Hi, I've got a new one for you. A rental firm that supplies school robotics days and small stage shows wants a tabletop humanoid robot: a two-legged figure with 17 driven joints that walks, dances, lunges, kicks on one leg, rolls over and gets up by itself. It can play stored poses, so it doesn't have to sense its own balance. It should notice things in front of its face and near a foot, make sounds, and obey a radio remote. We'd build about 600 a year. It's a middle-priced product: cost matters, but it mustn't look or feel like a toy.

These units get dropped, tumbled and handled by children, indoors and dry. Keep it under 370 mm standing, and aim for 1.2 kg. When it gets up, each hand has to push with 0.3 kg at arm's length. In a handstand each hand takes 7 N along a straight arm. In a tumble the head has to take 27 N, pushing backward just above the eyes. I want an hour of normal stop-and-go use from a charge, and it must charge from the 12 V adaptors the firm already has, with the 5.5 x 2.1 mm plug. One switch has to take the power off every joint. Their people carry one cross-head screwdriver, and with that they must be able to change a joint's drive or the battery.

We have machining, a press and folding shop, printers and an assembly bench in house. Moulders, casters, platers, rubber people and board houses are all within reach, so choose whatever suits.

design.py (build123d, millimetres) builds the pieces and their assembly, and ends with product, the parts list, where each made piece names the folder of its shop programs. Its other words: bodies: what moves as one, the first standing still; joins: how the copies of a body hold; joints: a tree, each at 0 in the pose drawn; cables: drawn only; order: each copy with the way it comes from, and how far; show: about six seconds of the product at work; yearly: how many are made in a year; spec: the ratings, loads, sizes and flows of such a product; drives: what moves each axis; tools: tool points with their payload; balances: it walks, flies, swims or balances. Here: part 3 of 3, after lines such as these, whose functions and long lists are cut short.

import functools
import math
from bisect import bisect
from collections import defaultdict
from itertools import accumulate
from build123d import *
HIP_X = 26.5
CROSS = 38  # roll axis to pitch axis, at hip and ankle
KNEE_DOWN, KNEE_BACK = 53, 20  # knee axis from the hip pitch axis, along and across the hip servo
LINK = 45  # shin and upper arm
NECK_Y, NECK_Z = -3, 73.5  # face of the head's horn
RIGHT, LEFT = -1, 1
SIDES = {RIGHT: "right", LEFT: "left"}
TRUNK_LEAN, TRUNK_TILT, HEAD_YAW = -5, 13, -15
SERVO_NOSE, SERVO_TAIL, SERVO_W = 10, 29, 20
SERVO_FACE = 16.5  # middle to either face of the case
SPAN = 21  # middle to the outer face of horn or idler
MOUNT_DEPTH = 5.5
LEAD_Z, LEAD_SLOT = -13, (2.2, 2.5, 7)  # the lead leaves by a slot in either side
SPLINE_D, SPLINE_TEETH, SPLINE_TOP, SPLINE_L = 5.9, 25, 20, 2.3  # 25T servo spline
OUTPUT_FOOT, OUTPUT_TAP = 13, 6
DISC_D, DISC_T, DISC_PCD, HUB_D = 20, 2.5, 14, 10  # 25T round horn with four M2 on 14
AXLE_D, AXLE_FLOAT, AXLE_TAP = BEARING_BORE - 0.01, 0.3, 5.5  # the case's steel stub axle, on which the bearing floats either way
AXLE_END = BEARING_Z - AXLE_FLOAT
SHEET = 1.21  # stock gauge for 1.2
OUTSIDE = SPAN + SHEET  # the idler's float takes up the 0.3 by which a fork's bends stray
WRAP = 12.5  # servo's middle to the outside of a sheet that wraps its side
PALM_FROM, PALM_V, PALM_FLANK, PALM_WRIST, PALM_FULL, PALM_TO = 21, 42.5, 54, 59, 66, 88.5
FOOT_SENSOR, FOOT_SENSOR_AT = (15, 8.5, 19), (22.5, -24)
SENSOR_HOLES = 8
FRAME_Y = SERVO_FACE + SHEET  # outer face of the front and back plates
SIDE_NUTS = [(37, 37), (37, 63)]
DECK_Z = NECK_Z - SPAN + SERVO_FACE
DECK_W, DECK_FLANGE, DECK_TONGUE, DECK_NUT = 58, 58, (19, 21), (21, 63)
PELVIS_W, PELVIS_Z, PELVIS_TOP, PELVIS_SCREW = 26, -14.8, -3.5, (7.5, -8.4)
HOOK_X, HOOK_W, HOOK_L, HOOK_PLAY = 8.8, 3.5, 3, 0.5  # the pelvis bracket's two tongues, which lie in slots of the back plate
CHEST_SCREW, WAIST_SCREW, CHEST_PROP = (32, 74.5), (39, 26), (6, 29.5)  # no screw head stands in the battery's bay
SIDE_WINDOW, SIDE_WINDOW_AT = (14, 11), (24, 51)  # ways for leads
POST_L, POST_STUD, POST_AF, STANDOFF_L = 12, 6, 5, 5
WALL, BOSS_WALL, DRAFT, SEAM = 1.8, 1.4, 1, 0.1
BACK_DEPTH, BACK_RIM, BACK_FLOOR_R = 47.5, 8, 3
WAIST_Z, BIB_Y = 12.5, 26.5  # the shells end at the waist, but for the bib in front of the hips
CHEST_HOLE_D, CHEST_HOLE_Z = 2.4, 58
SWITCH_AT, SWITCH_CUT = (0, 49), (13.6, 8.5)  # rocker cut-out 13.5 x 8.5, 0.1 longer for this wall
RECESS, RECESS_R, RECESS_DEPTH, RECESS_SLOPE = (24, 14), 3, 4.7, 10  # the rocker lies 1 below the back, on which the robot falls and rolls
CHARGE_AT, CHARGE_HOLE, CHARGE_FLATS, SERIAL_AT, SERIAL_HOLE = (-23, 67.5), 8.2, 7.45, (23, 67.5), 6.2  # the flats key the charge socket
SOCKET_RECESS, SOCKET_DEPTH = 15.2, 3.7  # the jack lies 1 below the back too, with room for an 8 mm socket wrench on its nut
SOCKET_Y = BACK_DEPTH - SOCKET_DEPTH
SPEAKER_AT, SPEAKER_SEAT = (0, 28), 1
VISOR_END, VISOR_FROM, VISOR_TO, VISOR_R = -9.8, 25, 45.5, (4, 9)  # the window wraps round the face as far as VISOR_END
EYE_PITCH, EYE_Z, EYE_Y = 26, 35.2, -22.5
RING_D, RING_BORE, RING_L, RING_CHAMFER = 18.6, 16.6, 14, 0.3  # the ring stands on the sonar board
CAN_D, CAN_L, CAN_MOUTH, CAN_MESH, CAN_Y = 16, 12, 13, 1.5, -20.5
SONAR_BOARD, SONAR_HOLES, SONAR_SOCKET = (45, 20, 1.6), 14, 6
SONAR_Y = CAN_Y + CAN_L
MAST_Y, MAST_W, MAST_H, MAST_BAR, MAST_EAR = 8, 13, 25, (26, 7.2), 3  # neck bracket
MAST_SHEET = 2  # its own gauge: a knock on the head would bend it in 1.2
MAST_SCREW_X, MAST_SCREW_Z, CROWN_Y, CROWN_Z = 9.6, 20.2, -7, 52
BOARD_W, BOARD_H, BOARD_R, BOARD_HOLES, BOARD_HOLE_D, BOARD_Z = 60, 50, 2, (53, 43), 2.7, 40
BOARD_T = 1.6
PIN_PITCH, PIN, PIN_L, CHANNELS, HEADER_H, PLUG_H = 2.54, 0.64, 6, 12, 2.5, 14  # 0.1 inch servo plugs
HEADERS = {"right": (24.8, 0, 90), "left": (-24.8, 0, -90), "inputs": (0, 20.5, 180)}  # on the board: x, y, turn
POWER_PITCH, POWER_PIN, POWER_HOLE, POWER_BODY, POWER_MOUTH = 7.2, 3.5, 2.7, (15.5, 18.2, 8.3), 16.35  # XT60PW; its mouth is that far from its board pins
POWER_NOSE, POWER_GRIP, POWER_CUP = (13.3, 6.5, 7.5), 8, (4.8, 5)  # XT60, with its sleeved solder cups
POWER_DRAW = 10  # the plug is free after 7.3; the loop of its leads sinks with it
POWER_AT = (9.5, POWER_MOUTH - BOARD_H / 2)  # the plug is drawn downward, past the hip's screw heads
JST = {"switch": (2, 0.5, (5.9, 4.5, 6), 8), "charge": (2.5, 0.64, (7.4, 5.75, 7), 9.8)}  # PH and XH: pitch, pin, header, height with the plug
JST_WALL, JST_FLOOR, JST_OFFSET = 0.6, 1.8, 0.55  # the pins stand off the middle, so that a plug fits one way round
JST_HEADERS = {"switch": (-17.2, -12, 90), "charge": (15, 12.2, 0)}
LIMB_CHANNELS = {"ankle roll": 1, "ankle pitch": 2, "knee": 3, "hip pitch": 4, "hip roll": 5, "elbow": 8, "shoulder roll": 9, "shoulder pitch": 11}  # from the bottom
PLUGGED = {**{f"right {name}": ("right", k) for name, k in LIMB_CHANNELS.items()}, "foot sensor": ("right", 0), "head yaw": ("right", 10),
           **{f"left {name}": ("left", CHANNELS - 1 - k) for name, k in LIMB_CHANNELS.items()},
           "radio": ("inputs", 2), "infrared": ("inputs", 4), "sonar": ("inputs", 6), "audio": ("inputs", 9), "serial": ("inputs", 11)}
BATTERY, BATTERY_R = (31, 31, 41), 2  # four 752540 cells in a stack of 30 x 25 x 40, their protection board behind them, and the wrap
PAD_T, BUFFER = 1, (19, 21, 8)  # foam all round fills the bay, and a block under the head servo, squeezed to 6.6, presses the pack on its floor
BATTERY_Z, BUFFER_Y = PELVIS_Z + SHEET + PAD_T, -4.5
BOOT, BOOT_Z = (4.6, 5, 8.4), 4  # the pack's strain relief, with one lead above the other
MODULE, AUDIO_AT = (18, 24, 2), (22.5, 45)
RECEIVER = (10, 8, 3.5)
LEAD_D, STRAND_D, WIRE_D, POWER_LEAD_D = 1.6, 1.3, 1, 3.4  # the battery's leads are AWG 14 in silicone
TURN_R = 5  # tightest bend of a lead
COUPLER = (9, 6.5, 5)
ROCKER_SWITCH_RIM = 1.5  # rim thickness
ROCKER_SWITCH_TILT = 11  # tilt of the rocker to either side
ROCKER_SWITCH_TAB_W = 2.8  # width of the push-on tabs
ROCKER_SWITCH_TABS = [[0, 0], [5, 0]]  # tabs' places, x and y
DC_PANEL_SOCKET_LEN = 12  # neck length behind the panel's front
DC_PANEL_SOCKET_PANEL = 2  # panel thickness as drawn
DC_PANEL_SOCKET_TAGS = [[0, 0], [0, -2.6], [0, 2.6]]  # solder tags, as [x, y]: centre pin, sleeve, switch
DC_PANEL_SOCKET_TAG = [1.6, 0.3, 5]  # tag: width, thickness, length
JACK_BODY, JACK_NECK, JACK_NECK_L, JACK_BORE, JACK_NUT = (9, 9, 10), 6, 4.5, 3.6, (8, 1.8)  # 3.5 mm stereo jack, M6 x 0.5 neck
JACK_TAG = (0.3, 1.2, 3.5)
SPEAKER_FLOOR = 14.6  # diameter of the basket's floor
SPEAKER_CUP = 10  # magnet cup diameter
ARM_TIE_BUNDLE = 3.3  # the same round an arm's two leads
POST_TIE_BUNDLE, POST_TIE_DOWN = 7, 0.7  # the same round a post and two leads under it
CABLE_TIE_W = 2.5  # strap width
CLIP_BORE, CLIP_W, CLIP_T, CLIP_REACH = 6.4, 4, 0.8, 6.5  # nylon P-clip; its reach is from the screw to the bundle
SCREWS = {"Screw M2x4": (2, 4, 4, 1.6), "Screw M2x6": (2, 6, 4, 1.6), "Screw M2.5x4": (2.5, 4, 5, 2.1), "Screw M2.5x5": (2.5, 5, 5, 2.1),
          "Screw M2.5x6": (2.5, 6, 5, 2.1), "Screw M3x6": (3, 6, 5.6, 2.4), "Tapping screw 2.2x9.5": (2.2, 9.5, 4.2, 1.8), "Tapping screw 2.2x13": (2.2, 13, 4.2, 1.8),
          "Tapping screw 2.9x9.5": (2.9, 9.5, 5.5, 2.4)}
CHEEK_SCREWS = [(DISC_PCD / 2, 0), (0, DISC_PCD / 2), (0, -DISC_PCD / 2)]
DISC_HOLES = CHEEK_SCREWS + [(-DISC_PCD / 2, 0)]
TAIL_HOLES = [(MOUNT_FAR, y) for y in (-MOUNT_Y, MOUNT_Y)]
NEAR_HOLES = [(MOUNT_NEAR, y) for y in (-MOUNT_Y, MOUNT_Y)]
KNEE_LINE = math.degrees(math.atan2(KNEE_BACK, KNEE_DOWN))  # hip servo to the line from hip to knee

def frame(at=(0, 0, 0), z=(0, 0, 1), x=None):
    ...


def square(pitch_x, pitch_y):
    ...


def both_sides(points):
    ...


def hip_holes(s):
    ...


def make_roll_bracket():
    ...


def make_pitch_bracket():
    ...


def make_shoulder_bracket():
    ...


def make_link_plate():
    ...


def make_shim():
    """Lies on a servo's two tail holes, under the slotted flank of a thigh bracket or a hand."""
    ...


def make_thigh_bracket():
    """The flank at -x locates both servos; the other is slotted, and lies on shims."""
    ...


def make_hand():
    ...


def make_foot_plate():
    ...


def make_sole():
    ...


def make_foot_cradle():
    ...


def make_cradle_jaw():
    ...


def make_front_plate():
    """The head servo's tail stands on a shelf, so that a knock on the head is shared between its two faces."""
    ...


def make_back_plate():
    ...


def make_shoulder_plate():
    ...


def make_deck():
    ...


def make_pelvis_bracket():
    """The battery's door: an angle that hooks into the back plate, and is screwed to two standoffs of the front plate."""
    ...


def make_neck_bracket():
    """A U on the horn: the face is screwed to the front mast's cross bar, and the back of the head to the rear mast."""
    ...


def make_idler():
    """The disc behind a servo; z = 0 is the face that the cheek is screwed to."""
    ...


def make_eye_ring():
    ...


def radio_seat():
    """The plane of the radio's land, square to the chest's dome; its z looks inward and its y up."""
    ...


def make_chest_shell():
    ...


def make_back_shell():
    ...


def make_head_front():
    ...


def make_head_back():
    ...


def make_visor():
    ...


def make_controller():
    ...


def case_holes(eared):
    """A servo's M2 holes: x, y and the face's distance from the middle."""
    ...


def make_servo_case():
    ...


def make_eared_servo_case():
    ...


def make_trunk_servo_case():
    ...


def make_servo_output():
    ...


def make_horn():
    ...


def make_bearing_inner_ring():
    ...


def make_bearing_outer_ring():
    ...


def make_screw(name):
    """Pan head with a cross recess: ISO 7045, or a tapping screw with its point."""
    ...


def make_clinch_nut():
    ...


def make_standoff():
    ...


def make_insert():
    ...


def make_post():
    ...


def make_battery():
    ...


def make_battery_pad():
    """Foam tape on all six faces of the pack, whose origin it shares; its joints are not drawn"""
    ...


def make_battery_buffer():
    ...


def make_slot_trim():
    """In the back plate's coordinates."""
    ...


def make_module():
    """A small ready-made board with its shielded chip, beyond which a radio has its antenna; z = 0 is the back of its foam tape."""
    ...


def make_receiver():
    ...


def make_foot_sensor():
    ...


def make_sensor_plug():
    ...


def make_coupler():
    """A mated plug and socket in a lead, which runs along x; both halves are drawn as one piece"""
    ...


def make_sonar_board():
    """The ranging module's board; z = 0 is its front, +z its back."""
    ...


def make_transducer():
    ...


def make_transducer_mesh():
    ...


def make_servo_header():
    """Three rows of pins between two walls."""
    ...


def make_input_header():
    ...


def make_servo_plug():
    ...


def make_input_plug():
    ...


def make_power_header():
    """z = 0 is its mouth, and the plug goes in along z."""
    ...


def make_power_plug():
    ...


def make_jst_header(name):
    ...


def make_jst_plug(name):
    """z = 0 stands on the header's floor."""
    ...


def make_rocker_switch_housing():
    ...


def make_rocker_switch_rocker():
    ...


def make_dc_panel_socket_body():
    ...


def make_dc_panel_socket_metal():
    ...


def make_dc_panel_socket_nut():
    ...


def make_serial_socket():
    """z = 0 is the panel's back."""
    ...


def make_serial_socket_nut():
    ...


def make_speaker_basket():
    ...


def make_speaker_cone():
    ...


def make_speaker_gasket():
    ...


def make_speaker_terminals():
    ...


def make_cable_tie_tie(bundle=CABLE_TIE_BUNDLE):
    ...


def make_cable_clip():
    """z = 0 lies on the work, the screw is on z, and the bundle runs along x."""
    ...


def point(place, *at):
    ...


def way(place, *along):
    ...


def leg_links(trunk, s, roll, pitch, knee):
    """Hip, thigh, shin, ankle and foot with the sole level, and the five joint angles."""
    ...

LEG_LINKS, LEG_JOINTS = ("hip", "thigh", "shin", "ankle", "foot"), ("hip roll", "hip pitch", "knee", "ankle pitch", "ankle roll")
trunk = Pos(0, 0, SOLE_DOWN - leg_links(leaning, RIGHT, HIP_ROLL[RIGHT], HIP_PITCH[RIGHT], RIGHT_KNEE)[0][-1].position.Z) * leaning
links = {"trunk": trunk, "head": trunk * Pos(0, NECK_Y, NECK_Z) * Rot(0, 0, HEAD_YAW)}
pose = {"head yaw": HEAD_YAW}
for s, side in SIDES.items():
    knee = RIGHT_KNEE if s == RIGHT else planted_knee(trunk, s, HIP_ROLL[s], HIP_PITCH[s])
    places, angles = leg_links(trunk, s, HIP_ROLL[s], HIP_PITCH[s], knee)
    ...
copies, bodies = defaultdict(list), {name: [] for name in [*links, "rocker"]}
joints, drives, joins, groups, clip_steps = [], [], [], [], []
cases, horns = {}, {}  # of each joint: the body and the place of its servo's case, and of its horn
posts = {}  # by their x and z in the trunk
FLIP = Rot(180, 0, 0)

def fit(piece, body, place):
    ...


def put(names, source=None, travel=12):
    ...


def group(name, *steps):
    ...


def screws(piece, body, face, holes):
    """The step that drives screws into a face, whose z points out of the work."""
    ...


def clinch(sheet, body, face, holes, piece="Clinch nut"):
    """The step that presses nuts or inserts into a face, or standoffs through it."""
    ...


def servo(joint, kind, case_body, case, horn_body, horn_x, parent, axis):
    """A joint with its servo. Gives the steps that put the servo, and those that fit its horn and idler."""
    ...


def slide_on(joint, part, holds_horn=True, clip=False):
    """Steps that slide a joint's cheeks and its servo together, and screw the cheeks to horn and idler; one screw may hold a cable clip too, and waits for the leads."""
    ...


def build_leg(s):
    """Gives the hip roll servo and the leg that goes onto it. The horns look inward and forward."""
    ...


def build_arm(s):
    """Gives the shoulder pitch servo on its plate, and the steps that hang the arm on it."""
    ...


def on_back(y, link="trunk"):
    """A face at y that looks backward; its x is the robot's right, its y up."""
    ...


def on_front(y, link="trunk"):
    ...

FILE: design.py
def build_head():
    """Gives the head servo on its deck, and the steps that close the head round the neck bracket."""
    head, up = links["head"], way(trunk, 0, 0, 1)
    case, back = trunk * frame((0, NECK_Y, NECK_Z - SPAN), x=(0, -1, 0)), way(head, 0, 1, 0)
    first, *horn_steps = servo("head yaw", "Trunk servo", "trunk", case, "head", (0, 1, 0), "trunk", (0, 0, 1))
    deck = fit("Deck", "trunk", trunk)
    nuts = [clinch(deck, "trunk", face, both_sides([DECK_NUT])) for face in (on_back(SHEET - SERVO_FACE), on_front(SERVO_FACE - SHEET))]
    mount = group("neck mount", put(deck), *nuts, put(first["put"], -up, 25), screws("Screw M2x6", "trunk", case * Pos(0, 0, FRAME_Y), NEAR_HOLES), *horn_steps)
    visor, face = fit("Visor", "head", head), fit("Head front", "head", head)
    eyes = [(s * EYE_PITCH / 2, EYE_Z) for s in SIDES]
    rings = [fit("Eye ring", "head", on_front(EYE_Y + RING_L, "head") * Pos(*at)) for at in eyes]
    sonar = [fit("Sonar board", "head", on_back(SONAR_Y, "head") * Pos(0, EYE_Z))]
    sonar += [fit(piece, "head", on_front(y, "head") * Pos(*at)) for piece, y in (("Transducer", SONAR_Y), ("Transducer mesh", CAN_Y + CAN_MESH)) for at in eyes]
    joins.extend([[visor, face, "glue"], *[[ring, visor, "glue"] for ring in rings]])
    joins.extend(join for can, mesh in zip(sonar[1:3], sonar[3:]) for join in ([can, sonar[0], "solder"], [mesh, can, "crimp"]))
    front = group("face", put(face), put(visor, back, 25), put(sonar, back, 25),
                  screws("Tapping screw 2.2x9.5", "head", on_back(SONAR_Y + SONAR_BOARD[2], "head"), [(0, EYE_Z + s * SONAR_HOLES / 2) for s in SIDES]), put(rings, -back, 18))
    neck, nape = fit("Neck bracket", "head", head), [(0, MAST_SCREW_Z)]
    masts = group("neck bracket", put(neck), clinch(neck, "head", on_front(MAST_Y - MAST_SHEET, "head"), nape))
    return mount, [put(masts, up), screws("Screw M2x4", "head", horns["head yaw"][1] * Pos(0, 0, SPAN + MAST_SHEET), CHEEK_SCREWS[1:]), put(front, -back, 30),
                   screws("Tapping screw 2.2x9.5", "head", on_back(MAST_SHEET - MAST_Y, "head"), both_sides([(MAST_SCREW_X, MAST_SCREW_Z)])),
                   put(fit("Head back", "head", head), back, 35), screws("Screw M2.5x6", "head", on_back(MAST_Y + WALL, "head"), nape),
                   screws("Tapping screw 2.2x9.5", "head", on_back(CROWN_Y + WALL, "head"), [(0, CROWN_Z)])]


board = on_back(SERVO_FACE + STANDOFF_L) * Pos(0, BOARD_Z)
sockets = {name: board * Pos(x, y, BOARD_T) * Rot(0, 0, turn) for name, (x, y, turn) in (HEADERS | JST_HEADERS | {"power": (*POWER_AT, 0)}).items()}
power_mouth = sockets["power"] * frame((0, -POWER_MOUTH, POWER_BODY[2] / 2), (0, 1, 0), (1, 0, 0))


def channel(header_name, k):
    """The top of the header's body at its k-th plug."""
    return sockets[header_name] * Pos((k - (CHANNELS - 1) / 2) * PIN_PITCH, 0, HEADER_H)


def build_controller():
    """Gives the board with its headers, and the steps that plug the leads in."""
    pcb, heads, plug_in = fit("Controller", "trunk", board), [], []
    rows = [("Input" if name == "inputs" else "Servo", sockets[name], [channel(name, k) for where, k in PLUGGED.values() if where == name], 1) for name in HEADERS]
    rows += [(name.capitalize(), sockets[name], [sockets[name] * Pos(0, 0, JST_FLOOR)], 1) for name in JST] + [("Power", power_mouth, [power_mouth], -1)]
    for kind, socket, places, out in rows:
        heads.append(fit(f"{kind} header", "trunk", socket))
        joins.append([heads[-1], pcb, "solder"])
        for place in places:
            plug = fit(f"{kind} plug", "trunk", place)
            joins.append([plug, heads[-1], "press"])  # spring contacts grip the pins
            plug_in.append(put(plug, way(place, 0, 0, out), POWER_DRAW if kind == "Power" else 20))
    return group("controller", put(pcb), put(heads, way(board, 0, 0, 1))), plug_in


def build_back_cover():
    cover, outer, back = fit("Back shell", "trunk", trunk), on_back(BACK_DEPTH), way(trunk, 0, 1, 0)
    inner, panel = outer * Pos(0, 0, -WALL), outer * Pos(*SWITCH_AT, -RECESS_DEPTH)
    switch = [fit("Switch housing", "trunk", panel), fit("Switch rocker", "rocker", panel)]
    speaker = [fit(f"Speaker {name}", "trunk", inner * Pos(*SPEAKER_AT, -SPEAKER_SEAT) * Rot(0, 0, -90)) for name in ("gasket", "basket", "cone", "terminals")]
    joins.extend([[switch[0], cover, "snap"], [speaker[0], cover, "glue"]])
    joints.append({"name": "main switch", "type": "hinge", "on": "trunk", "moves": "rocker", "at": point(panel, 0, 0, ROCKER_SWITCH_RIM / 2), "axis": way(panel, 0, 1, 0),
                   "range": [-2 * ROCKER_SWITCH_TILT, 0], "holds_by": switch})
    charge, serial = outer * Pos(-CHARGE_AT[0], CHARGE_AT[1], -SOCKET_DEPTH) * Rot(0, 0, 180), inner * Pos(-SERIAL_AT[0], SERIAL_AT[1], -SOCKET_DEPTH)
    return group("back cover", put(cover), put(switch, back, 25), put(speaker, -back),
                 put([fit(f"Charge socket {name}", "trunk", charge) for name in ("body", "contacts")], back, 20),
                 put(fit("Charge socket nut", "trunk", charge * Pos(0, 0, DC_PANEL_SOCKET_PANEL - WALL)), -back, 20),
                 put(fit("Serial socket", "trunk", serial), -back), put(fit("Serial socket nut", "trunk", serial * Pos(0, 0, WALL)), back))


def build_robot():
    """Gives the steps up to the leads, and those that then close the back."""
    back, down = way(trunk, 0, 1, 0), way(trunk, 0, 0, -1)
    (hip_servos, legs), (shoulder_mounts, arms) = zip(*map(build_leg, SIDES)), zip(*map(build_arm, SIDES))
    (neck_mount, head), (controller, plug_in) = build_head(), build_controller()
    front, rear = on_front(-FRAME_Y), on_back(FRAME_Y)
    front_plate, back_plate = fit("Front plate", "trunk", on_front(-SERVO_FACE)), fit("Back plate", "trunk", on_back(SERVO_FACE))
    trim = fit("Slot trim", "trunk", on_back(SERVO_FACE))
    joins.append([trim, back_plate, "glue"])
    spine = group("back plate", put(back_plate), clinch(back_plate, "trunk", on_back(SERVO_FACE) * Pos(0, BOARD_Z), square(*BOARD_HOLES), "Standoff"), put(trim, down, 35))
    posts.update({(x, z): fit("Post", "trunk", rear * Pos(-x, z)) for x, z in both_sides(SIDE_NUTS)})
    steps = [put(front_plate), clinch(front_plate, "trunk", on_front(-SERVO_FACE), both_sides([PELVIS_SCREW]), "Standoff")]
    steps += [put(unit, down, 25) for unit in hip_servos] + [put(unit, back, 30) for unit in shoulder_mounts] + [put(neck_mount, -down, 45), put(spine, back, 15)]
    steps += [screws("Screw M2x6", "trunk", face, hip_holes(RIGHT) + hip_holes(LEFT)) for face in (front, rear)]
    steps += [screws("Screw M2x6", "trunk", cases["head yaw"][1] * Pos(0, 0, -FRAME_Y) * FLIP, TAIL_HOLES)]
    steps += [screws("Screw M2.5x5", "trunk", front, both_sides(SIDE_NUTS + [DECK_NUT])), screws("Screw M2.5x5", "trunk", rear, both_sides([DECK_NUT])),
              put(posts.values(), back)]
    bay = trunk * Pos(0, 0, BATTERY_Z)
    battery, pad = fit("Battery", "trunk", bay), fit("Battery pad", "trunk", bay)
    buffer = fit("Battery buffer", "trunk", bay * Pos(0, BUFFER_Y, BATTERY[2] + PAD_T))
    joins.extend([[pad, battery, "glue"], [buffer, pad, "glue"]])  # self-adhesive
    pack = group("padded battery", put(battery), {"put": [pad], "in_place": "wound"}, put(buffer, -down))
    steps += [put(pack, down, 60), put(fit("Pelvis bracket", "trunk", trunk)) | {"path": [back * -HOOK_L, down * 20]},
              screws("Screw M2.5x5", "trunk", front * Pos(0, 0, STANDOFF_L), both_sides([PELVIS_SCREW]))]
    for s, leg in zip(SIDES, legs):
        steps += slide_on(f"{SIDES[s]} hip roll", leg)
    chest, radio, audio = fit("Chest shell", "trunk", trunk), fit("Radio module", "trunk", trunk * radio_seat().location), fit("Audio module", "trunk", front * Pos(*AUDIO_AT))
    receiver = fit("Infrared receiver", "trunk", on_front(NECK_Y - SERVO_TAIL) * Pos(0, CHEST_HOLE_Z))
    joins.extend([[radio, chest, "glue"], [audio, front_plate, "glue"], [receiver, drives[-1]["by"][0], "glue"]])  # by their own foam tape
    steps += [put([audio, receiver], -back), *head, put(group("chest", put(chest), put(radio, back, 40)), -back, 45)]
    steps += [screws(f"Tapping screw {size}", "trunk", on_back(-SERVO_FACE), both_sides([at])) for size, at in (("2.9x9.5", CHEST_SCREW), ("2.2x13", WAIST_SCREW))]
    steps += [put(controller, back), screws("Screw M2.5x5", "trunk", board * Pos(0, 0, BOARD_T), square(*BOARD_HOLES)), *arms[0], *arms[1], *plug_in]
    closing = [put(build_back_cover(), back, 55), screws("Screw M2.5x5", "trunk", rear * Pos(0, 0, POST_L + WALL), both_sides(SIDE_NUTS))]
    return groups + steps, closing


order, close_back = build_robot()


# ---------------------------------------------------------------- leads, each from its servo or sensor to its plug

CLIP_X = OUTSIDE + CLIP_T + CLIP_BORE / 2
THIGH_BOW = {RIGHT: [("thigh", (34, -0.5, -37.5), (0, -3, 8))], LEFT: [("thigh", (36, 30, -33), (2, 0, 5)), ("thigh", (43, 22, -9), (-1, -4, 4))]}  # slack for hip and knee
KNEE_CLIP, HIP_CLIP = ([(link, (CLIP_X, CLIP_REACH, z + end * CLIP_W / 2), (0, 0, 1)) for end in (-1, 1)] for link, z in (("shin", -DISC_PCD / 2), ("hip", DISC_PCD / 2 - CROSS)))
TO_WAIST = [("hip", (25, 6, -19), (-1, 2, 4)), ("hip", (14, 26, -10), (-3, 3, 2)), ("trunk", (33, 30, 1), (-1, 0, 3))]
LEG_WAY = {s: [("shin", (29, 1, -28), (0, 0, 1)), *KNEE_CLIP, *bow, *HIP_CLIP, *TO_WAIST] for s, bow in THIGH_BOW.items()}
LEG_TIES = (0, 3)  # the stops at which the bundle is tied
LEG_TAILS = {  # from the servo's slot to the bundle, the stop at which it joins, and its lane there
    "ankle roll": ([("foot", (0, 13, 8), (0, 0, 1)), ("foot", (5, 13, 13), (1, 0, 0)), ("ankle", (28, 15, -14), (1, -1, 4)), ("shin", (29, 6, -44), (0, -1, 3))], 0, (-1.5, -1.3)),
    # The ankle's lead passes the sheet's plane on the side of the servo's tail, which the pitch bracket doesn't sweep.
    "ankle pitch": ([("shin", (13, 8, -45), (0, 1, 0)), ("shin", (13.5, 13, -40), (1, 0, 5)), ("shin", (21.5, 13, -33), (5, -1, 2)), ("shin", (27, 10, -24), (1, -1, 4))], 1, (-1.5, 1.3)),
    "knee": ([("thigh", (13, 15.4, -59.6), (0, -4, -5.7)), ("thigh", (14, 5, -62), (1, -5, 4)), ("thigh", (23, 3, -53), (2, 0, 1))], 3, (0.35, -0.85)),
    "hip pitch": ([("thigh", (13, 8, 0), (0, 1, 0)), ("thigh", (19, 15, -2), (3, 0, -1)), ("thigh", (29, 8, -6), (1, -4, 0))], -5, (0.35, 0.85))}
STRAND_TAIL = [("foot", (*FOOT_SENSOR_AT, 9), (0, 0, 1)), ("foot", (23.5, -14, 15), (0, 5, 1)), ("foot", (27, 5, 24), (1, 1, 2)), ("shin", (31, 2, -44), (0, -1, 4))]
STRANDS = {"red": -1, "white": 0, "yellow": 1}
HIP_ROLL_WAY = [("trunk", (34.5, 13, 0), (1, 0, 0)), ("trunk", (41.5, 17, 4.5), (0, 1, 1)), ("trunk", (35, 23.5, 12), (-2, 1, 3))]
FLOOR_X, FLOOR_Y, FLOOR_PITCH = 32, 31.6, 1.7  # the leg's leads lie side by side in the back shell's floor
# The elbow's and the shoulder's lead pass the sheet's plane on the side of the servo's tail, which no cheek sweeps
FROM_SLOT = ((SERVO_W / 2 - 1.5, -LEAD_Z, 0.3), (1, 0, 0))
ELBOW_LOOP = {RIGHT: [((13.3, 14, -4.5), (0, 1, -4)), ((14, 21, -14), (0, 4, -1)), ((10.5, 28, -11), (-4, 2, 4))],
              LEFT: [((13.5, 13, -4.5), (1, 0, -4)), ((21, 15, -16), (3, 2, -2)), ((25, 23, -19), (0, 1, 0)), ((18, 30, -14), (-4, 1, 3))]}
ROLL_LOOP = [((13, 14, -4.5), (0, 1, -4)), ((12.5, 20.5, -14), (-1, 4, -3)), ((6.5, 27.5, -19), (-4, 1, 0))]
COUPLER_AT, ARM_TIE_AT = {RIGHT: (2, 30, -37), LEFT: (4, 31, -44)}, (0, 28, -10)
IN_COUPLER = (-COUPLER[0] / 2, -0.5, 0.5, COUPLER[0] / 2)  # where one lead enters and ends, and where the next starts and leaves
ARMPIT = ("shoulder", (17, 40, 1), (-5, 2, 0))  # the loop of slack for the shoulder swings with the arm, behind it; its tie only bundles it
NOTCH = ("trunk", (45, 31, 56), (-5, -3, 1))
POST_TIE_Y = 25.5  # the arm's leads are tied to the upper post, so that no pull reaches their plugs
SHOULDER_WAY = [("trunk", (13.7, 8, 58.5), (0, 1, 0)), ("trunk", (17.5, 13, 56), (7, 3, -4))]
NECK_WAY = [("trunk", (0, 5, 39.5), (0, 1, 0)), ("trunk", (7, 13, 42), (2, 0, 1)), ("trunk", (17, 13.5, 49.5), (7, 1, 4))]
SONAR_WAY = [("head", (0, -0.9, EYE_Z), (0, 1, 0)), ("head", (4, 4.5, 30), (2, 0, -3)), ("head", (8.3, 2, 13), (0, 0, -1)), ("head", (9.4, 5, 3.8), (1, 3, -3)),
             ("trunk", (9, 12.5, 74.5), (-3, 3, 0))]
SPARE_R = 6.5  # loose turns, which let the head turn and the back shell come off
SONAR_TURN, SOCKET_TURN, SWITCH_TURN, SPEAKER_TURN = (-5, 22, 74.5), (31, 25.5, 71.5), (2.5, 28.7, 38.5), (13.2, 32, 49)
SPEAKER_COUPLER, SPEAKER_TURN_R = (16, 37, 37.5), 4.2
RADIO_TURN = (22, -24, 40)  # lets the chest come off; it lies below the antenna
LOOP_Y, LOOP_Z, LOOP_R = 34, -19, 10.5  # the battery's leads hang in a service loop behind the pelvis, bent at three diameters
DECK_LEAD_Z, MODULE_LEAD_X = 73, 14.8
TIE_TWIST = {RIGHT: (175, 140, 250, 215), LEFT: (320, 275, 200, 335)}  # where the heads stand on shin, thigh, upper arm and armpit
cables, ties = [], []


def stop(s, link, at, heading, lane=(0, 0)):
    """A stop as a body and a place whose z is the heading; the lane shifts it outward and backward in its bundle."""
    body = link if link in links else f"{SIDES[s]} {link}"
    along = Vector(s * heading[0], *heading[1:]).normalized()
    out = Vector(s, 0, 0) if abs(along.X) < 0.9 else Vector(0, 0, 1)
    return body, links[body] * frame((s * at[0], *at[1:]), along, out - along * out.dot(along)) * Pos(lane[0], s * lane[1])


def lay(s, stops, d=LEAD_D, colour="black"):
    places = [stop(s, *each) for each in stops]
    cables.append({"d": d, "finish": f"{colour} plastic", "through": [[body, place.position, way(place, 0, 0, 1)] for body, place in places]})


def tie(piece, s, twist, *where):
    body, place = stop(s, *where)
    ties.append(fit(piece, body, place * Rot(0, 0, twist) * Rot(90, 0, 0)))


def plug_top(s, name):
    place = channel(*PLUGGED[name]) * Pos(0, 0, PLUG_H) if name in PLUGGED else sockets[name] * Pos(0, 0, JST[name][-1])
    top = point(trunk.inverse() * place, 0, 0, 0)
    return Vector(s * top.X, top.Y, top.Z)

def turn(centre, r, first, second, degrees, rise=0):
    """Stops on a circle in the trunk, which start on its first side and go on toward the second; rise lays a whole turn beside itself."""
    first, second = Vector(first).normalized(), Vector(second).normalized()
    angles = [math.radians(a) for a in range(0, degrees + 1, 45)]
    return [("trunk", tuple(Vector(centre) + (first * math.cos(a) + second * math.sin(a)) * r + first.cross(second) * rise * a / math.tau),
             tuple(second * math.cos(a) - first * math.sin(a))) for a in angles]


def hairpin(top, outward, upward):
    """The half turn under the back shell by which a lead comes down into its plug."""
    side = Vector(outward, 0, upward).normalized()
    return turn(top + side * TURN_R, TURN_R, side, (0, 1, 0), 180)


def wire_leg(s):
    for name, (tail, first, lane) in LEG_TAILS.items():
        floor = ("trunk", (FLOOR_X, FLOOR_Y - FLOOR_PITCH * LIMB_CHANNELS[name], WAIST_Z), (0, 0, 1))
        lay(s, [*tail, *[(*each, lane) for each in LEG_WAY[s][first:]], floor, *hairpin(plug_top(s, f"{SIDES[s]} {name}"), 1, -1)])
    lay(s, HIP_ROLL_WAY + hairpin(plug_top(s, f"{SIDES[s]} hip roll"), 1, -1))
    for k, twist in zip(LEG_TIES, TIE_TWIST[s]):
        tie("Cable tie", s, twist, *LEG_WAY[s][k])
    for colour, k in STRANDS.items() if s == RIGHT else ():
        tail = [(*each, (k * (STRAND_D if n else PIN_PITCH), 0)) for n, each in enumerate(STRAND_TAIL)]
        way_up = [(*each, (1.8 - 0.2 * abs(k), -k * STRAND_D)) for each in LEG_WAY[s][:-1]] + [(*TO_WAIST[-1], (k * STRAND_D, 2.4))]
        floor = ("trunk", (FLOOR_X + k * STRAND_D, FLOOR_Y, WAIST_Z), (0, 0, 1))
        lay(s, [*tail, *way_up, floor, *hairpin(plug_top(s, "foot sensor") + (k * STRAND_D * 1.4, 0, 0), 1, -1)], STRAND_D, colour)


def through_notch(s, name, lane):
    """In by the shell's notch, forward under the post and its tie, and back to the plug."""
    top, (x, z) = plug_top(s, f"{SIDES[s]} {name}"), SIDE_NUTS[-1]
    tied = Vector(x + lane, POST_TIE_Y, z - (POST_AF + LEAD_D) / 2)
    down = Vector(0, 0, (top.Z - tied.Z) / 2)
    return [(*NOTCH, (lane, 0)), *turn(tied + down, down.length, (0, 0, 1), (0, -1, 0), 180), *hairpin(top, 1, 0)]


def under_board(s, name):
    """Out of the frame by the back plate's side window, and round the board's edge."""
    top = plug_top(s, name)
    return [("trunk", (SIDE_WINDOW_AT[0], SERVO_FACE + SHEET / 2, top.Z), (2, 1, 0)), ("trunk", (BOARD_W / 2 + 4.5, 25, top.Z), (1, 5, 0)), *hairpin(top, 1, 0)]


def wire_arm(s):
    """Lays an arm's leads, and gives the step that couples the elbow's."""
    up_arm, lane = (0, 0, 1), (ARM_TIE_BUNDLE - LEAD_D) / 2
    coupled = [("upper arm", tuple(Vector(COUPLER_AT[s]) + (0, 0, z)), up_arm) for z in IN_COUPLER]
    link, at, heading = ARMPIT
    tied = [(link, tuple(Vector(at) + Vector(heading).normalized() * end * CABLE_TIE_W / 2), heading) for end in (-1, 1)]
    lay(s, [*[("forearm", *each) for each in (FROM_SLOT, *ELBOW_LOOP[s])], *coupled[:2]])
    for name, tail, off in (("elbow", coupled[2:], -lane), ("shoulder roll", [("upper arm", *each) for each in (FROM_SLOT, *ROLL_LOOP)], lane)):
        lay(s, [*tail, ("upper arm", ARM_TIE_AT, up_arm, (off, 0)), *[(*each, (off, 0)) for each in tied], *through_notch(s, name, off)])
    lay(s, SHOULDER_WAY + under_board(s, f"{SIDES[s]} shoulder pitch"))
    tie("Arm tie", s, TIE_TWIST[s][2], "upper arm", ARM_TIE_AT, up_arm)
    tie("Arm tie", s, TIE_TWIST[s][3], *ARMPIT)
    x, z = SIDE_NUTS[-1]
    ties.append(fit("Post tie", "trunk", trunk * frame((s * x, POST_TIE_Y, z - POST_TIE_DOWN), (0, 0, -1), (s, 0, 0))))
    joins.append([ties[-1], posts[s * x, z], "tie"])
    body, place = stop(s, "upper arm", COUPLER_AT[s], up_arm)
    return put(fit("Coupler", body, place * Rot(0, -90, 0) * Rot(-90 * s, 0, 0)), way(links[body], 0, 1, 0))


def over_deck(x):
    return [("trunk", (x, -SERVO_FACE, DECK_LEAD_Z - 0.5), (0, 3, 1)), ("trunk", (x, SERVO_FACE, DECK_LEAD_Z), (0, 1, 0))]


def from_module(x):
    top, y = AUDIO_AT[1] + MODULE[1] / 2, -FRAME_Y - MODULE[2] / 2
    return [("trunk", (x, y, top), (0, 0, 1)), ("trunk", (x, y - 2.5, DECK_Z - 3), (0, 0, 1)), *over_deck(x)]


def battery_loop(k):
    """Out of the boot, round to the left and down, back under the plug, and straight up into its cup."""
    cup, lane = point(trunk.inverse() * power_mouth, -k * POWER_PITCH / 2, 0, -POWER_GRIP - POWER_CUP[1]), k * (POWER_LEAD_D / 2 + 0.2)
    y, z = LOOP_Y - lane, BOOT_Z - lane
    return [*[("trunk", (0, out, z), (0, 1, 0)) for out in (BATTERY[1] / 2 + BOOT[1], y - LOOP_R)],
            *turn((LOOP_R, y, (z + LOOP_Z) / 2), (z - LOOP_Z) / 2, (0, 0, 1), (1, 0, 0), 180),
            *[("trunk", tuple(cup - (0, 0, down)), (0, 0, 1)) for down in (POWER_DRAW / 2, 0)]]


def wire_trunk():
    """Lays the leads inside the shells, and gives the step that couples the speaker."""
    lay(RIGHT, NECK_WAY + under_board(RIGHT, "head yaw"))
    lay(LEFT, SONAR_WAY + turn(SONAR_TURN, SPARE_R, (1, 0, 0), (0, 1, 0), 360, -2) + hairpin(plug_top(LEFT, "sonar"), 0, 1))
    x, y, z = radio_seat().from_local_coords((0, -MODULE[1] / 2, MODULE[2] / 2))
    lay(RIGHT, [("trunk", (-x, y, z), (0, 0, -1)), *turn(RADIO_TURN, SPARE_R, (0, 0, -1), (-1, 0, 0), 450, -2)[1:], *from_module(MODULE_LEAD_X)[1:], *hairpin(plug_top(RIGHT, "radio"), 0, 1)])
    for colour, k in zip(("white", "red", "black"), (-1, 0, 1)):
        lay(LEFT, from_module(MODULE_LEAD_X + k * WIRE_D) + hairpin(plug_top(LEFT, "audio") + (0, 0, k * PIN_PITCH), 0, 1), WIRE_D, colour)
    receiver = ("trunk", (RECEIVER[0] / 2, NECK_Y - SERVO_TAIL - 1.2, CHEST_HOLE_Z), (1, 0, 0))
    lay(RIGHT, [receiver, ("trunk", (13, -29, 63), (1, 3, 3)), *over_deck(13), *hairpin(plug_top(RIGHT, "infrared"), 0, 1)])
    tag = ("trunk", (SERIAL_AT[0] + PIN_PITCH, SOCKET_Y - WALL - JACK_BODY[2] - JACK_TAG[2] / 2, SERIAL_AT[1]), (4, 1, 2))
    lay(LEFT, [tag, *turn(SOCKET_TURN, SPARE_R, (0, 1, 0), (1, 0, 0), 225, -4)[1:], ("trunk", (18, 30, 74), (-3, 3, -1)), *hairpin(plug_top(LEFT, "serial"), -0.3, 1)])
    coupler = Vector(SPEAKER_COUPLER)
    for k, colour in ((-1, "black"), (1, "red")):
        pair, lane = Vector(k * WIRE_D / 2, 0, 0), SPEAKER_TURN[0] + SPEAKER_TURN_R + k * WIRE_D / 2
        coupled = [("trunk", tuple(coupler + pair - (0, 0, z)), (0, 0, -1)) for z in IN_COUPLER]
        lay(LEFT, [*from_module(lane), ("trunk", (lane, SPEAKER_TURN[1], 64), (0, 0, -1)),
                   *turn(SPEAKER_TURN, SPEAKER_TURN_R + k * WIRE_D / 2, (1, 0, 0), (0, 0, -1), 360, 4.5), *coupled[:2]], WIRE_D, colour)
        lay(LEFT, [*coupled[2:], ("trunk", ((SPEAKER_FLOOR + SPEAKER_CUP) / 4, 41.2, SPEAKER_AT[1] - k), (-3, 1, 0))], WIRE_D, colour)
        lay(LEFT, battery_loop(k), POWER_LEAD_D, colour)
        tag = ("trunk", (-CHARGE_AT[0] + 0.8, SOCKET_Y - DC_PANEL_SOCKET_LEN - 0.65 * DC_PANEL_SOCKET_TAG[2], CHARGE_AT[1] - DC_PANEL_SOCKET_TAGS[k < 0][1]), (4, 2, 1))
        lay(RIGHT, [tag, *turn(Vector(SOCKET_TURN) - (0, 0, k * STRAND_D / 2), SPARE_R, (0, 1, 0), (1, 0, 0), 180)[1:], ("trunk", (21 + k, 22, 70), (-2, 3, -1)),
                    ("trunk", (17.2 + k, 32, 65), (-1, 5, -4)), *hairpin(plug_top(RIGHT, "charge") + (k * JST["charge"][0] / 2, 0, 0), 0, 1)[2:]], STRAND_D, colour)
    for k, (x, _) in zip((-1, 1), ROCKER_SWITCH_TABS):
        lay(LEFT, [("trunk", (-x, SWITCH_TURN[1], SWITCH_AT[1] - ROCKER_SWITCH_TAB_W / 2), (-1 if k < 0 else 0, 0, -1)),
                   *turn(SWITCH_TURN, TURN_R + k * STRAND_D / 2, (-1, 0, 0), (0, 0, -1), 405, -5.5),
                   *hairpin(plug_top(LEFT, "switch") - (0, 0, k * JST["switch"][0] / 2), -1, 0)[2:]], STRAND_D, "red")
    return put(fit("Coupler", "trunk", trunk * frame(coupler, (0, 1, 0), (0, 0, -1))), way(trunk, 0, 1, 0))


for s in SIDES:
    wire_leg(s)
    order.append(wire_arm(s))
order += [wire_trunk(), *clip_steps, {"put": ties, "in_place": "tied"}, *close_back]


ARM_JOINTS = ("shoulder pitch", "shoulder roll", "elbow")
PUNCH, GUARD, ACROSS, WING, SALUTE = (90, 15, 10), (40, 55, 65), (90, 10, 60), (0, 85, 0), (0, 140, -30)
KNEE_UP, KICK = (15, 75, 95, 25, 9), (25, 85, 20, -20, 0)
LEAN_OVER = 10
SHIFTED, DRAWN_IN, ON_ONE_LEG = (34, 0, -22), (80, 0, -13), (88, 0, 5)
SLIDE_IN = 62
THIGH_L = math.hypot(KNEE_DOWN, KNEE_BACK)


def limb(s, names, angles=None):
    keys = [f"{SIDES[s]} {name}" for name in names]
    return {key: angle - pose[key] for key, angle in zip(keys, angles or [pose[key] for key in keys])}


def posture(seconds, head, right_arm, left_arm, right_leg=None, left_leg=None):
    arms = limb(RIGHT, ARM_JOINTS, right_arm) | limb(LEFT, ARM_JOINTS, left_arm)
    return {"move": {"head yaw": head - HEAD_YAW} | arms | limb(RIGHT, LEG_JOINTS, right_leg) | limb(LEFT, LEG_JOINTS, left_leg), "seconds": seconds}


def flat_footed(s, shift, slide=0):
    """The five angles at which a leg reaches from the shifted trunk to its sole, flat on the floor."""
    body, foot = Pos(shift) * trunk * Rot(0, LEAN_OVER, 0), links[f"{SIDES[s]} foot"].position - (s * slide, 0, 0)
    to = point(body.inverse(), *foot) - (s * HIP_X, 0, 0)
    roll = math.degrees(math.atan2(s * to.X, -to.Z))
    leg = (body * Pos(s * HIP_X, 0, 0) * Rot(0, -s * roll, 0) * Pos(0, 0, -CROSS)).inverse()
    up = way(leg, 0, 0, 1)
    ankle = point(leg, *foot) + Vector(0, up.Y, up.Z).normalized() * CROSS
    knee = math.acos((ankle.length ** 2 - THIGH_L ** 2 - LINK ** 2) / (2 * THIGH_L * LINK))
    pitch = math.atan2(-ankle.Y, -ankle.Z) + math.atan2(LINK * math.sin(knee), THIGH_L + LINK * math.cos(knee))
    return leg_links(body, s, roll, math.degrees(pitch) + KNEE_LINE, math.degrees(knee))[1]


shifted = flat_footed(RIGHT, SHIFTED), flat_footed(LEFT, SHIFTED)
drawn_in = flat_footed(RIGHT, DRAWN_IN, SLIDE_IN), flat_footed(LEFT, DRAWN_IN)
standing = flat_footed(LEFT, ON_ONE_LEG)
show = [posture(0.5, -40, PUNCH, GUARD), posture(0.5, 45, GUARD, PUNCH),
        posture(0.7, 20, ACROSS, WING, *shifted), posture(0.9, 0, ACROSS, WING, *drawn_in),
        posture(0.7, -30, GUARD, SALUTE, KNEE_UP, standing), posture(0.6, -55, WING, WING, KICK, standing), posture(0.6, -30, GUARD, WING, KNEE_UP, standing),
        posture(0.7, 0, ACROSS, WING, *drawn_in), posture(0.8, 20, ACROSS, WING, *shifted), posture(0.7, HEAD_YAW, None, None)]


def placed(piece, shape):
    return [place * shape for place in copies[piece]]


if __name__ == "__main__":
    assembly = Compound(children=[
        *placed("Front plate", make_front_plate()),  # Front plate
        *placed("Back plate", make_back_plate()),  # Back plate
        *placed("Shoulder plate", make_shoulder_plate()),  # Shoulder plate
        *placed("Deck", make_deck()),  # Deck
        *placed("Pelvis bracket", make_pelvis_bracket()),  # Pelvis bracket
        *placed("Chest shell", make_chest_shell()),  # Chest shell
        *placed("Back shell", make_back_shell()),  # Back shell
        *placed("Neck bracket", make_neck_bracket()),  # Neck bracket
        *placed("Head front", make_head_front()),  # Head front
        *placed("Head back", make_head_back()),  # Head back
        *placed("Visor", make_visor()),  # Visor
        *placed("Eye ring", make_eye_ring()),  # Eye ring
        *placed("Roll bracket", make_roll_bracket()),  # Roll bracket
        *placed("Pitch bracket", make_pitch_bracket()),  # Pitch bracket
        *placed("Thigh bracket", make_thigh_bracket()),  # Thigh bracket
        *placed("Link plate", make_link_plate()),  # Link plate
        *placed("Foot plate", make_foot_plate()),  # Foot plate
        *placed("Foot cradle", make_foot_cradle()),  # Foot cradle
        *placed("Cradle jaw", make_cradle_jaw()),  # Cradle jaw
        *placed("Shim", make_shim()),  # Shim
        *placed("Sole", make_sole()),  # Sole
        *placed("Shoulder bracket", make_shoulder_bracket()),  # Shoulder bracket
        *placed("Hand", make_hand()),  # Hand
        *placed("Idler", make_idler()),  # Idler
        *placed("Controller", make_controller()),  # Controller
        *placed("Servo case", make_servo_case()),  # Servo case
        *placed("Servo output", make_servo_output()),  # Servo output
        *placed("Eared servo case", make_eared_servo_case()),  # Eared servo case
        *placed("Eared servo output", make_servo_output()),  # Eared servo output
        *placed("Trunk servo case", make_trunk_servo_case()),  # Trunk servo case
        *placed("Trunk servo output", make_servo_output()),  # Trunk servo output
        *placed("Horn", make_horn()),  # Horn
        *placed("Bearing inner ring", make_bearing_inner_ring()),  # Bearing inner ring
        *placed("Bearing outer ring", make_bearing_outer_ring()),  # Bearing outer ring
        *placed("Sonar board", make_sonar_board()),  # Sonar board
        *placed("Transducer", make_transducer()),  # Transducer
        *placed("Transducer mesh", make_transducer_mesh()),  # Transducer mesh
        *placed("Foot sensor", make_foot_sensor()),  # Foot sensor
        *placed("Sensor plug", make_sensor_plug()),  # Sensor plug
        *placed("Battery", make_battery()),  # Battery
        *placed("Battery pad", make_battery_pad()),  # Battery pad
        *placed("Battery buffer", make_battery_buffer()),  # Battery buffer
        *placed("Slot trim", make_slot_trim()),  # Slot trim
        *placed("Radio module", make_module()),  # Radio module
        *placed("Audio module", make_module()),  # Audio module
        *placed("Infrared receiver", make_receiver()),  # Infrared receiver
        *placed("Servo header", make_servo_header()),  # Servo header
        *placed("Input header", make_input_header()),  # Input header
        *placed("Power header", make_power_header()),  # Power header
        *placed("Switch header", make_jst_header("switch")),  # Switch header
        *placed("Charge header", make_jst_header("charge")),  # Charge header
        *placed("Servo plug", make_servo_plug()),  # Servo plug
        *placed("Input plug", make_input_plug()),  # Input plug
        *placed("Power plug", make_power_plug()),  # Power plug
        *placed("Switch plug", make_jst_plug("switch")),  # Switch plug
        *placed("Charge plug", make_jst_plug("charge")),  # Charge plug
        *placed("Switch housing", make_rocker_switch_housing()),  # Switch housing
        *placed("Switch rocker", make_rocker_switch_rocker()),  # Switch rocker
        *placed("Charge socket body", make_dc_panel_socket_body()),  # Charge socket body
        *placed("Charge socket contacts", make_dc_panel_socket_metal()),  # Charge socket contacts
        *placed("Charge socket nut", make_dc_panel_socket_nut()),  # Charge socket nut
        *placed("Serial socket", make_serial_socket()),  # Serial socket
        *placed("Serial socket nut", make_serial_socket_nut()),  # Serial socket nut
        *placed("Speaker basket", make_speaker_basket()),  # Speaker basket
        *placed("Speaker cone", make_speaker_cone()),  # Speaker cone
        *placed("Speaker gasket", make_speaker_gasket()),  # Speaker gasket
        *placed("Speaker terminals", make_speaker_terminals()),  # Speaker terminals
        *placed("Clinch nut", make_clinch_nut()),  # Clinch nut
        *placed("Insert", make_insert()),  # Insert
        *placed("Standoff", make_standoff()),  # Standoff
        *placed("Post", make_post()),  # Post
        *placed("Cable tie", make_cable_tie_tie()),  # Cable tie
        *placed("Arm tie", make_cable_tie_tie(ARM_TIE_BUNDLE)),  # Arm tie
        *placed("Post tie", make_cable_tie_tie(POST_TIE_BUNDLE)),  # Post tie
        *placed("Cable clip", make_cable_clip()),  # Cable clip
        *placed("Coupler", make_coupler()),  # Coupler
        *placed("Screw M2x4", make_screw("Screw M2x4")),  # Screw M2x4
        *placed("Screw M2x6", make_screw("Screw M2x6")),  # Screw M2x6
        *placed("Screw M2.5x4", make_screw("Screw M2.5x4")),  # Screw M2.5x4
        *placed("Screw M2.5x5", make_screw("Screw M2.5x5")),  # Screw M2.5x5
        *placed("Screw M2.5x6", make_screw("Screw M2.5x6")),  # Screw M2.5x6
        *placed("Screw M3x6", make_screw("Screw M3x6")),  # Screw M3x6
        *placed("Tapping screw 2.2x9.5", make_screw("Tapping screw 2.2x9.5")),  # Tapping screw 2.2x9.5
        *placed("Tapping screw 2.2x13", make_screw("Tapping screw 2.2x13")),  # Tapping screw 2.2x13
        *placed("Tapping screw 2.9x9.5", make_screw("Tapping screw 2.9x9.5")),  # Tapping screw 2.9x9.5
    ])

BLUE, DARK, SHELL_BLUE, BLACK = "#0a3d8f anodised aluminium", "#1c1c1e anodised aluminium", "#186496 plastic", "black plastic"
SERVO = "robot servo 7.4 V 2 A, metal gears 280:1, 1.4 N m, 200 deg, overcurrent cut-out after 3 seconds of stall, brass M2 inserts, "
SONAR = "ultrasonic ranging module 5 V, 40 kHz, three-wire"
SWITCH = "rectangular rocker switch 15 x 10.5, cut-out 13.5 x 8.5, 1-pole, 3 A"
CHARGE = "DC barrel socket, panel 5.5 x 2.1, M8, 24 V 3 A"
SPEAKER = "small loudspeaker 20 x 4, 8 ohm, 0.5 W"
SHEET_PIECES = ["Roll bracket", "Pitch bracket", "Shoulder bracket", "Link plate", "Thigh bracket", "Hand", "Foot plate", "Foot cradle", "Cradle jaw", "Shim",
                "Front plate", "Back plate", "Shoulder plate", "Deck", "Pelvis bracket", "Neck bracket"]


def made(piece, material, finish, **more):
    return {piece: {"folder": piece.lower().replace(" ", "_"), "material": material, "finish": finish, **more}}


def bought(name, material, finish, grams, **more):
    return {"bought": name, "material": material, "finish": finish, "grams": grams, **more}


def thread(d, pitch, start, z, male=False):
    return {"male": male, "d": d, "pitch": pitch, "from": list(start), "to": [*start[:2], z]}


def disc_threads(face, depth):
    return [thread(2, 0.4, (x, y, face), face + depth) for x, y in DISC_HOLES]


def servo_pieces(kind, version, grams):
    tapped = [thread(2, 0.4, (x, y, s * face), s * (face - MOUNT_DEPTH)) for x, y, face in case_holes(kind == "Eared servo") for s in SIDES]
    axle = [thread(2, 0.4, (0, 0, AXLE_END), AXLE_END + AXLE_TAP)] * (kind != "Trunk servo")
    return {f"{kind} case": bought(SERVO + version, "pa6, glass-filled", "#222324 plastic", grams, threads=tapped + axle),
            f"{kind} output": bought(SERVO + version, "brass", "brass", 1.5, threads=[thread(3, 0.5, (0, 0, SPLINE_TOP), SPLINE_TOP - OUTPUT_TAP)])}


product = {
    "name": "17-joint tabletop humanoid robot",
    "yearly": 600,
    "pieces": {
        **{piece: entry for name in SHEET_PIECES for piece, entry in made(name, "aluminium 5052-H32", BLUE).items()},
        **made("Sole", "ABS", BLACK),
        **made("Idler", "aluminium 6061-T6", DARK, threads=disc_threads(0, DISC_T)),
        **made("Eye ring", "aluminium 6061-T6", "#c4c4be anodised aluminium"),
        **made("Chest shell", "ABS", SHELL_BLUE),
        **made("Back shell", "ABS", SHELL_BLUE),
        **made("Head front", "ABS", "white plastic"),
        **made("Head back", "ABS", "white plastic"),
        **made("Visor", "ABS", BLACK),
        **made("Controller", "FR4", "green"),
        **servo_pieces("Servo", "with a steel stub axle behind", 45),
        **servo_pieces("Eared servo", "with a steel stub axle behind and tail ears", 47),
        **servo_pieces("Trunk servo", "single-ended", 45),
        "Horn": bought("servo horn 25T, disc 20 mm with centring boss, 4 x M2", "aluminium", DARK, 2, threads=disc_threads(SPAN, -DISC_T)),
        "Bearing inner ring": {"bought": "BEARING 683"},
        "Bearing outer ring": {"bought": "BEARING 683"},
        **{name: {"bought": name.replace("Tapping screw", "TAPPING").replace("Screw", "ISO7045"), "finish": "nickel"} for name in SCREWS},
        "Clinch nut": {"bought": "CLINCH M2.5"},
        "Insert": {"bought": "INSERT M2x3"},
        "Standoff": {"bought": "STANDOFF M2.5x5"},
        "Post": bought("male-female hexagon standoff M2.5 x 12 + 6, 5 across flats, brass", "brass", "brass", 2.2,
                       threads=[thread(2.5, 0.45, (0, 0, 0), -POST_STUD, male=True), thread(2.5, 0.45, (0, 0, POST_L), POST_L - POST_AF)]),
        "Battery": bought("lithium polymer battery pack 2S2P of 752540 cells, 7.4 V 1000 mAh, 40 A peak, with protection and balancing board and thermistor",
                          "lithium polymer in glass-fibre sheet and heat-shrink sleeve", BLACK, 70),
        "Battery pad": bought("self-adhesive EVA foam tape 1 mm", "foam", "black", 0.6),
        "Battery buffer": bought("self-adhesive sponge pad 19 x 21 x 8", "foam", "black", 0.4),
        "Slot trim": bought("rubber edge trim, U channel 2.2 x 2.5 for 1.2 sheet, 55 long", "rubber EPDM", "black rubber", 0.3),
        "Radio module": bought("2.4 GHz serial radio receiver module 5 V 0.2 W with printed antenna, on foam tape", "FR4", "green", 3),
        "Audio module": bought("voice playback module 5 V 0.5 W with amplifier, on foam tape", "FR4", "green", 3),
        "Infrared receiver": bought("infrared receiver module 38 kHz 5 V, on foam tape", "FR4", BLACK, 0.5),
        "Foot sensor": bought("infrared obstacle sensor 5 to 9 V with open-collector output, 2 x M2", "ABS", "#222324 plastic", 3,
                              threads=[thread(2, 0.4, (s * SENSOR_HOLES / 2, 0, 0), MOUNT_DEPTH) for s in SIDES]),
        "Sensor plug": bought("latching crimp plug, 3 pins, 2.54 mm", "pa66", "white plastic", 0.3),
        "Sonar board": bought(SONAR, "FR4", "#1c4f9c plastic", 4),
        "Transducer": bought(SONAR, "aluminium", "aluminium", 2),
        "Transducer mesh": bought(SONAR, "steel", "#1a1a18 paint", 0.1),
        "Servo header": bought("shrouded pin header 3 x 12, 2.54 mm, with polarising ribs, 3 A a pin", "brass", BLACK, 2.5),
        "Input header": bought("shrouded pin header 3 x 12, 2.54 mm, with polarising ribs and key slots, 3 A a pin", "brass", BLACK, 2.5),
        "Power header": bought("XT60PW right-angle board socket, 2 pins, 30 A, 60 A peak", "brass", "yellow plastic", 4),
        "Switch header": bought("JST PH header, 2 pins, 2 A", "brass", "white plastic", 0.15),
        "Charge header": bought("JST XH header, 2 pins, 3 A", "brass", "white plastic", 0.3),
        "Servo plug": bought("servo plug, 3 pins, 2.54 mm, polarised", "pa66", BLACK, 0.5),
        "Input plug": bought("servo plug, 3 pins, 2.54 mm, polarised, with key fin", "pa66", BLACK, 0.5),
        "Power plug": bought("XT60 plug, 2 pins, 30 A, 60 A peak", "pa66", "yellow plastic", 3.5),
        "Switch plug": bought("JST PH plug, 2 pins, 2 A", "pa66", "white plastic", 0.15),
        "Charge plug": bought("JST XH plug, 2 pins, 3 A", "pa66", "white plastic", 0.3),
        "Switch housing": bought(SWITCH, "pa66", BLACK, 1.4),
        "Switch rocker": bought(SWITCH, "pa66", BLACK, 0.5),
        "Charge socket body": bought(CHARGE, "pa6, glass-filled", BLACK, 0.79, threads=[thread(8, 0.75, (0, 0, -12), 0, male=True)]),
        "Charge socket contacts": bought(CHARGE, "brass, nickel-plated", "nickel", 0.18),
        "Charge socket nut": bought(CHARGE, "brass, nickel-plated", "nickel", 0.62, threads=[thread(8, 0.75, (0, 0, -3.9), -2.1)]),
        "Serial socket": bought("3.5 mm stereo panel jack with M6 x 0.5 neck and three solder tags", "pa6, glass-filled", BLACK, 1.2, threads=[thread(JACK_NECK, 0.5, (0, 0, 0), JACK_NECK_L, male=True)]),
        "Serial socket nut": bought("panel nut M6 x 0.5", "brass", "nickel", 0.4, threads=[thread(JACK_NECK, 0.5, (0, 0, 0), JACK_NUT[1])]),
        "Speaker basket": bought(SPEAKER, "zinc steel", "zinc steel", 2.4),
        "Speaker cone": bought(SPEAKER, "paper or polyester film", "black", 0.08, flexible=True),
        "Speaker gasket": bought(SPEAKER, "grey board", "grey", 0.04),
        "Speaker terminals": bought(SPEAKER, "epoxy board with solder pads", "green", 0.01),
        "Cable tie": bought("cable tie 2.5 x 100, nylon, 80 N", "pa66", BLACK, 0.3, flexible=True),
        **{name: bought("cable tie 2.5 x 80, nylon, 80 N", "pa66", BLACK, 0.25, flexible=True) for name in ("Arm tie", "Post tie")},
        "Cable clip": bought("miniature nylon P-clip 6.4 mm, 4 wide, for M2", "pa66", BLACK, 0.15),
        "Coupler": bought("latching wire-to-wire plug and socket, 3 pins, 3 A", "pa66", "white plastic", 0.6),
    },
    "bodies": bodies,
    "joins": joins,
    "joints": joints,
    "drives": drives,
    "tools": [{"on": f"Hand-{k}", "at": point(place, PALM_TO, WRAP, 0), "payload_kg": 0.3} for k, place in enumerate(copies["Hand"], 1)],
    "balances": True,  # it walks by stored poses, with no sense of balance
    # Supply rails
    #   7.4 V, 34 A with all 17 servos stalled: battery (25 A, 40 A for seconds) > AWG 14 leads > XT60 > two rails, each with a 20 A fuse and two 35 A P-channel transistors >
    #     the plus pins of the right header (nine servos, 18 A) and of the left one (eight, 16 A).
    #   7.4 V, 0.25 A: battery > 0.5 A resettable fuse > PH plug > main switch > the gate driver of both rails, and by a diode and 220 uF the 5 V converter.
    #     The main switch is the stop: it takes the supply off every drive. Brakes: none.
    #   5 V, 0.25 A: step-down converter on the controller > processor, buzzer, RS-232 driver, and the plus pin of eleven input channels; the twelfth is
    #     the serial port. In a dip it passes its input less 0.1 V: a full stall on a flat pack leaves 4.3 V, and the 8 MHz processor runs down to 2.7.
    #   9.5 to 20 V, 1.2 A, from an outside adaptor: charge socket > XH plug > resettable fuse > diode against reversal > 20 V suppressor and 47 uF damper >
    #     charger on the controller (1 A, then 8.4 V; timer and thermistor) > 1.5 A resettable fuse > battery.
    # Each servo holds its own motor driver, overcurrent cut-out and potentiometer, and has one three-wire lead (2 A at stall) to its own channel: see PLUGGED.
    # Radio (second UART's receiver), audio module (its sender), infrared receiver (interrupt), sonar (input capture) and serial socket (first UART, by the RS-232 driver)
    # each have a three-wire lead to an input channel; the foot sensor's three strands go to a spare servo channel.
    # The speaker hangs on the audio module, by two pins of a coupler.
    "cables": cables,
    "order": order,
    "show": show,
    "spec": {"grams": 1200, "volts": 7.4, "watts": 7, "run_hours": 1,
             "loads": [{"on": "Head front-1", "newtons": 27, "way": way(links["head"], 0, 1, 0), "at": point(links["head"], 0, EYE_Y, VISOR_TO + WALL)},  # twice its weight, in a tumble
                       *[{"on": f"Hand-{k}", "newtons": 7, "way": way(place, -1, 0, 0), "at": point(place, PALM_TO, WRAP, 0)} for k, place in enumerate(copies["Hand"], 1)]]},  # a handstand
}
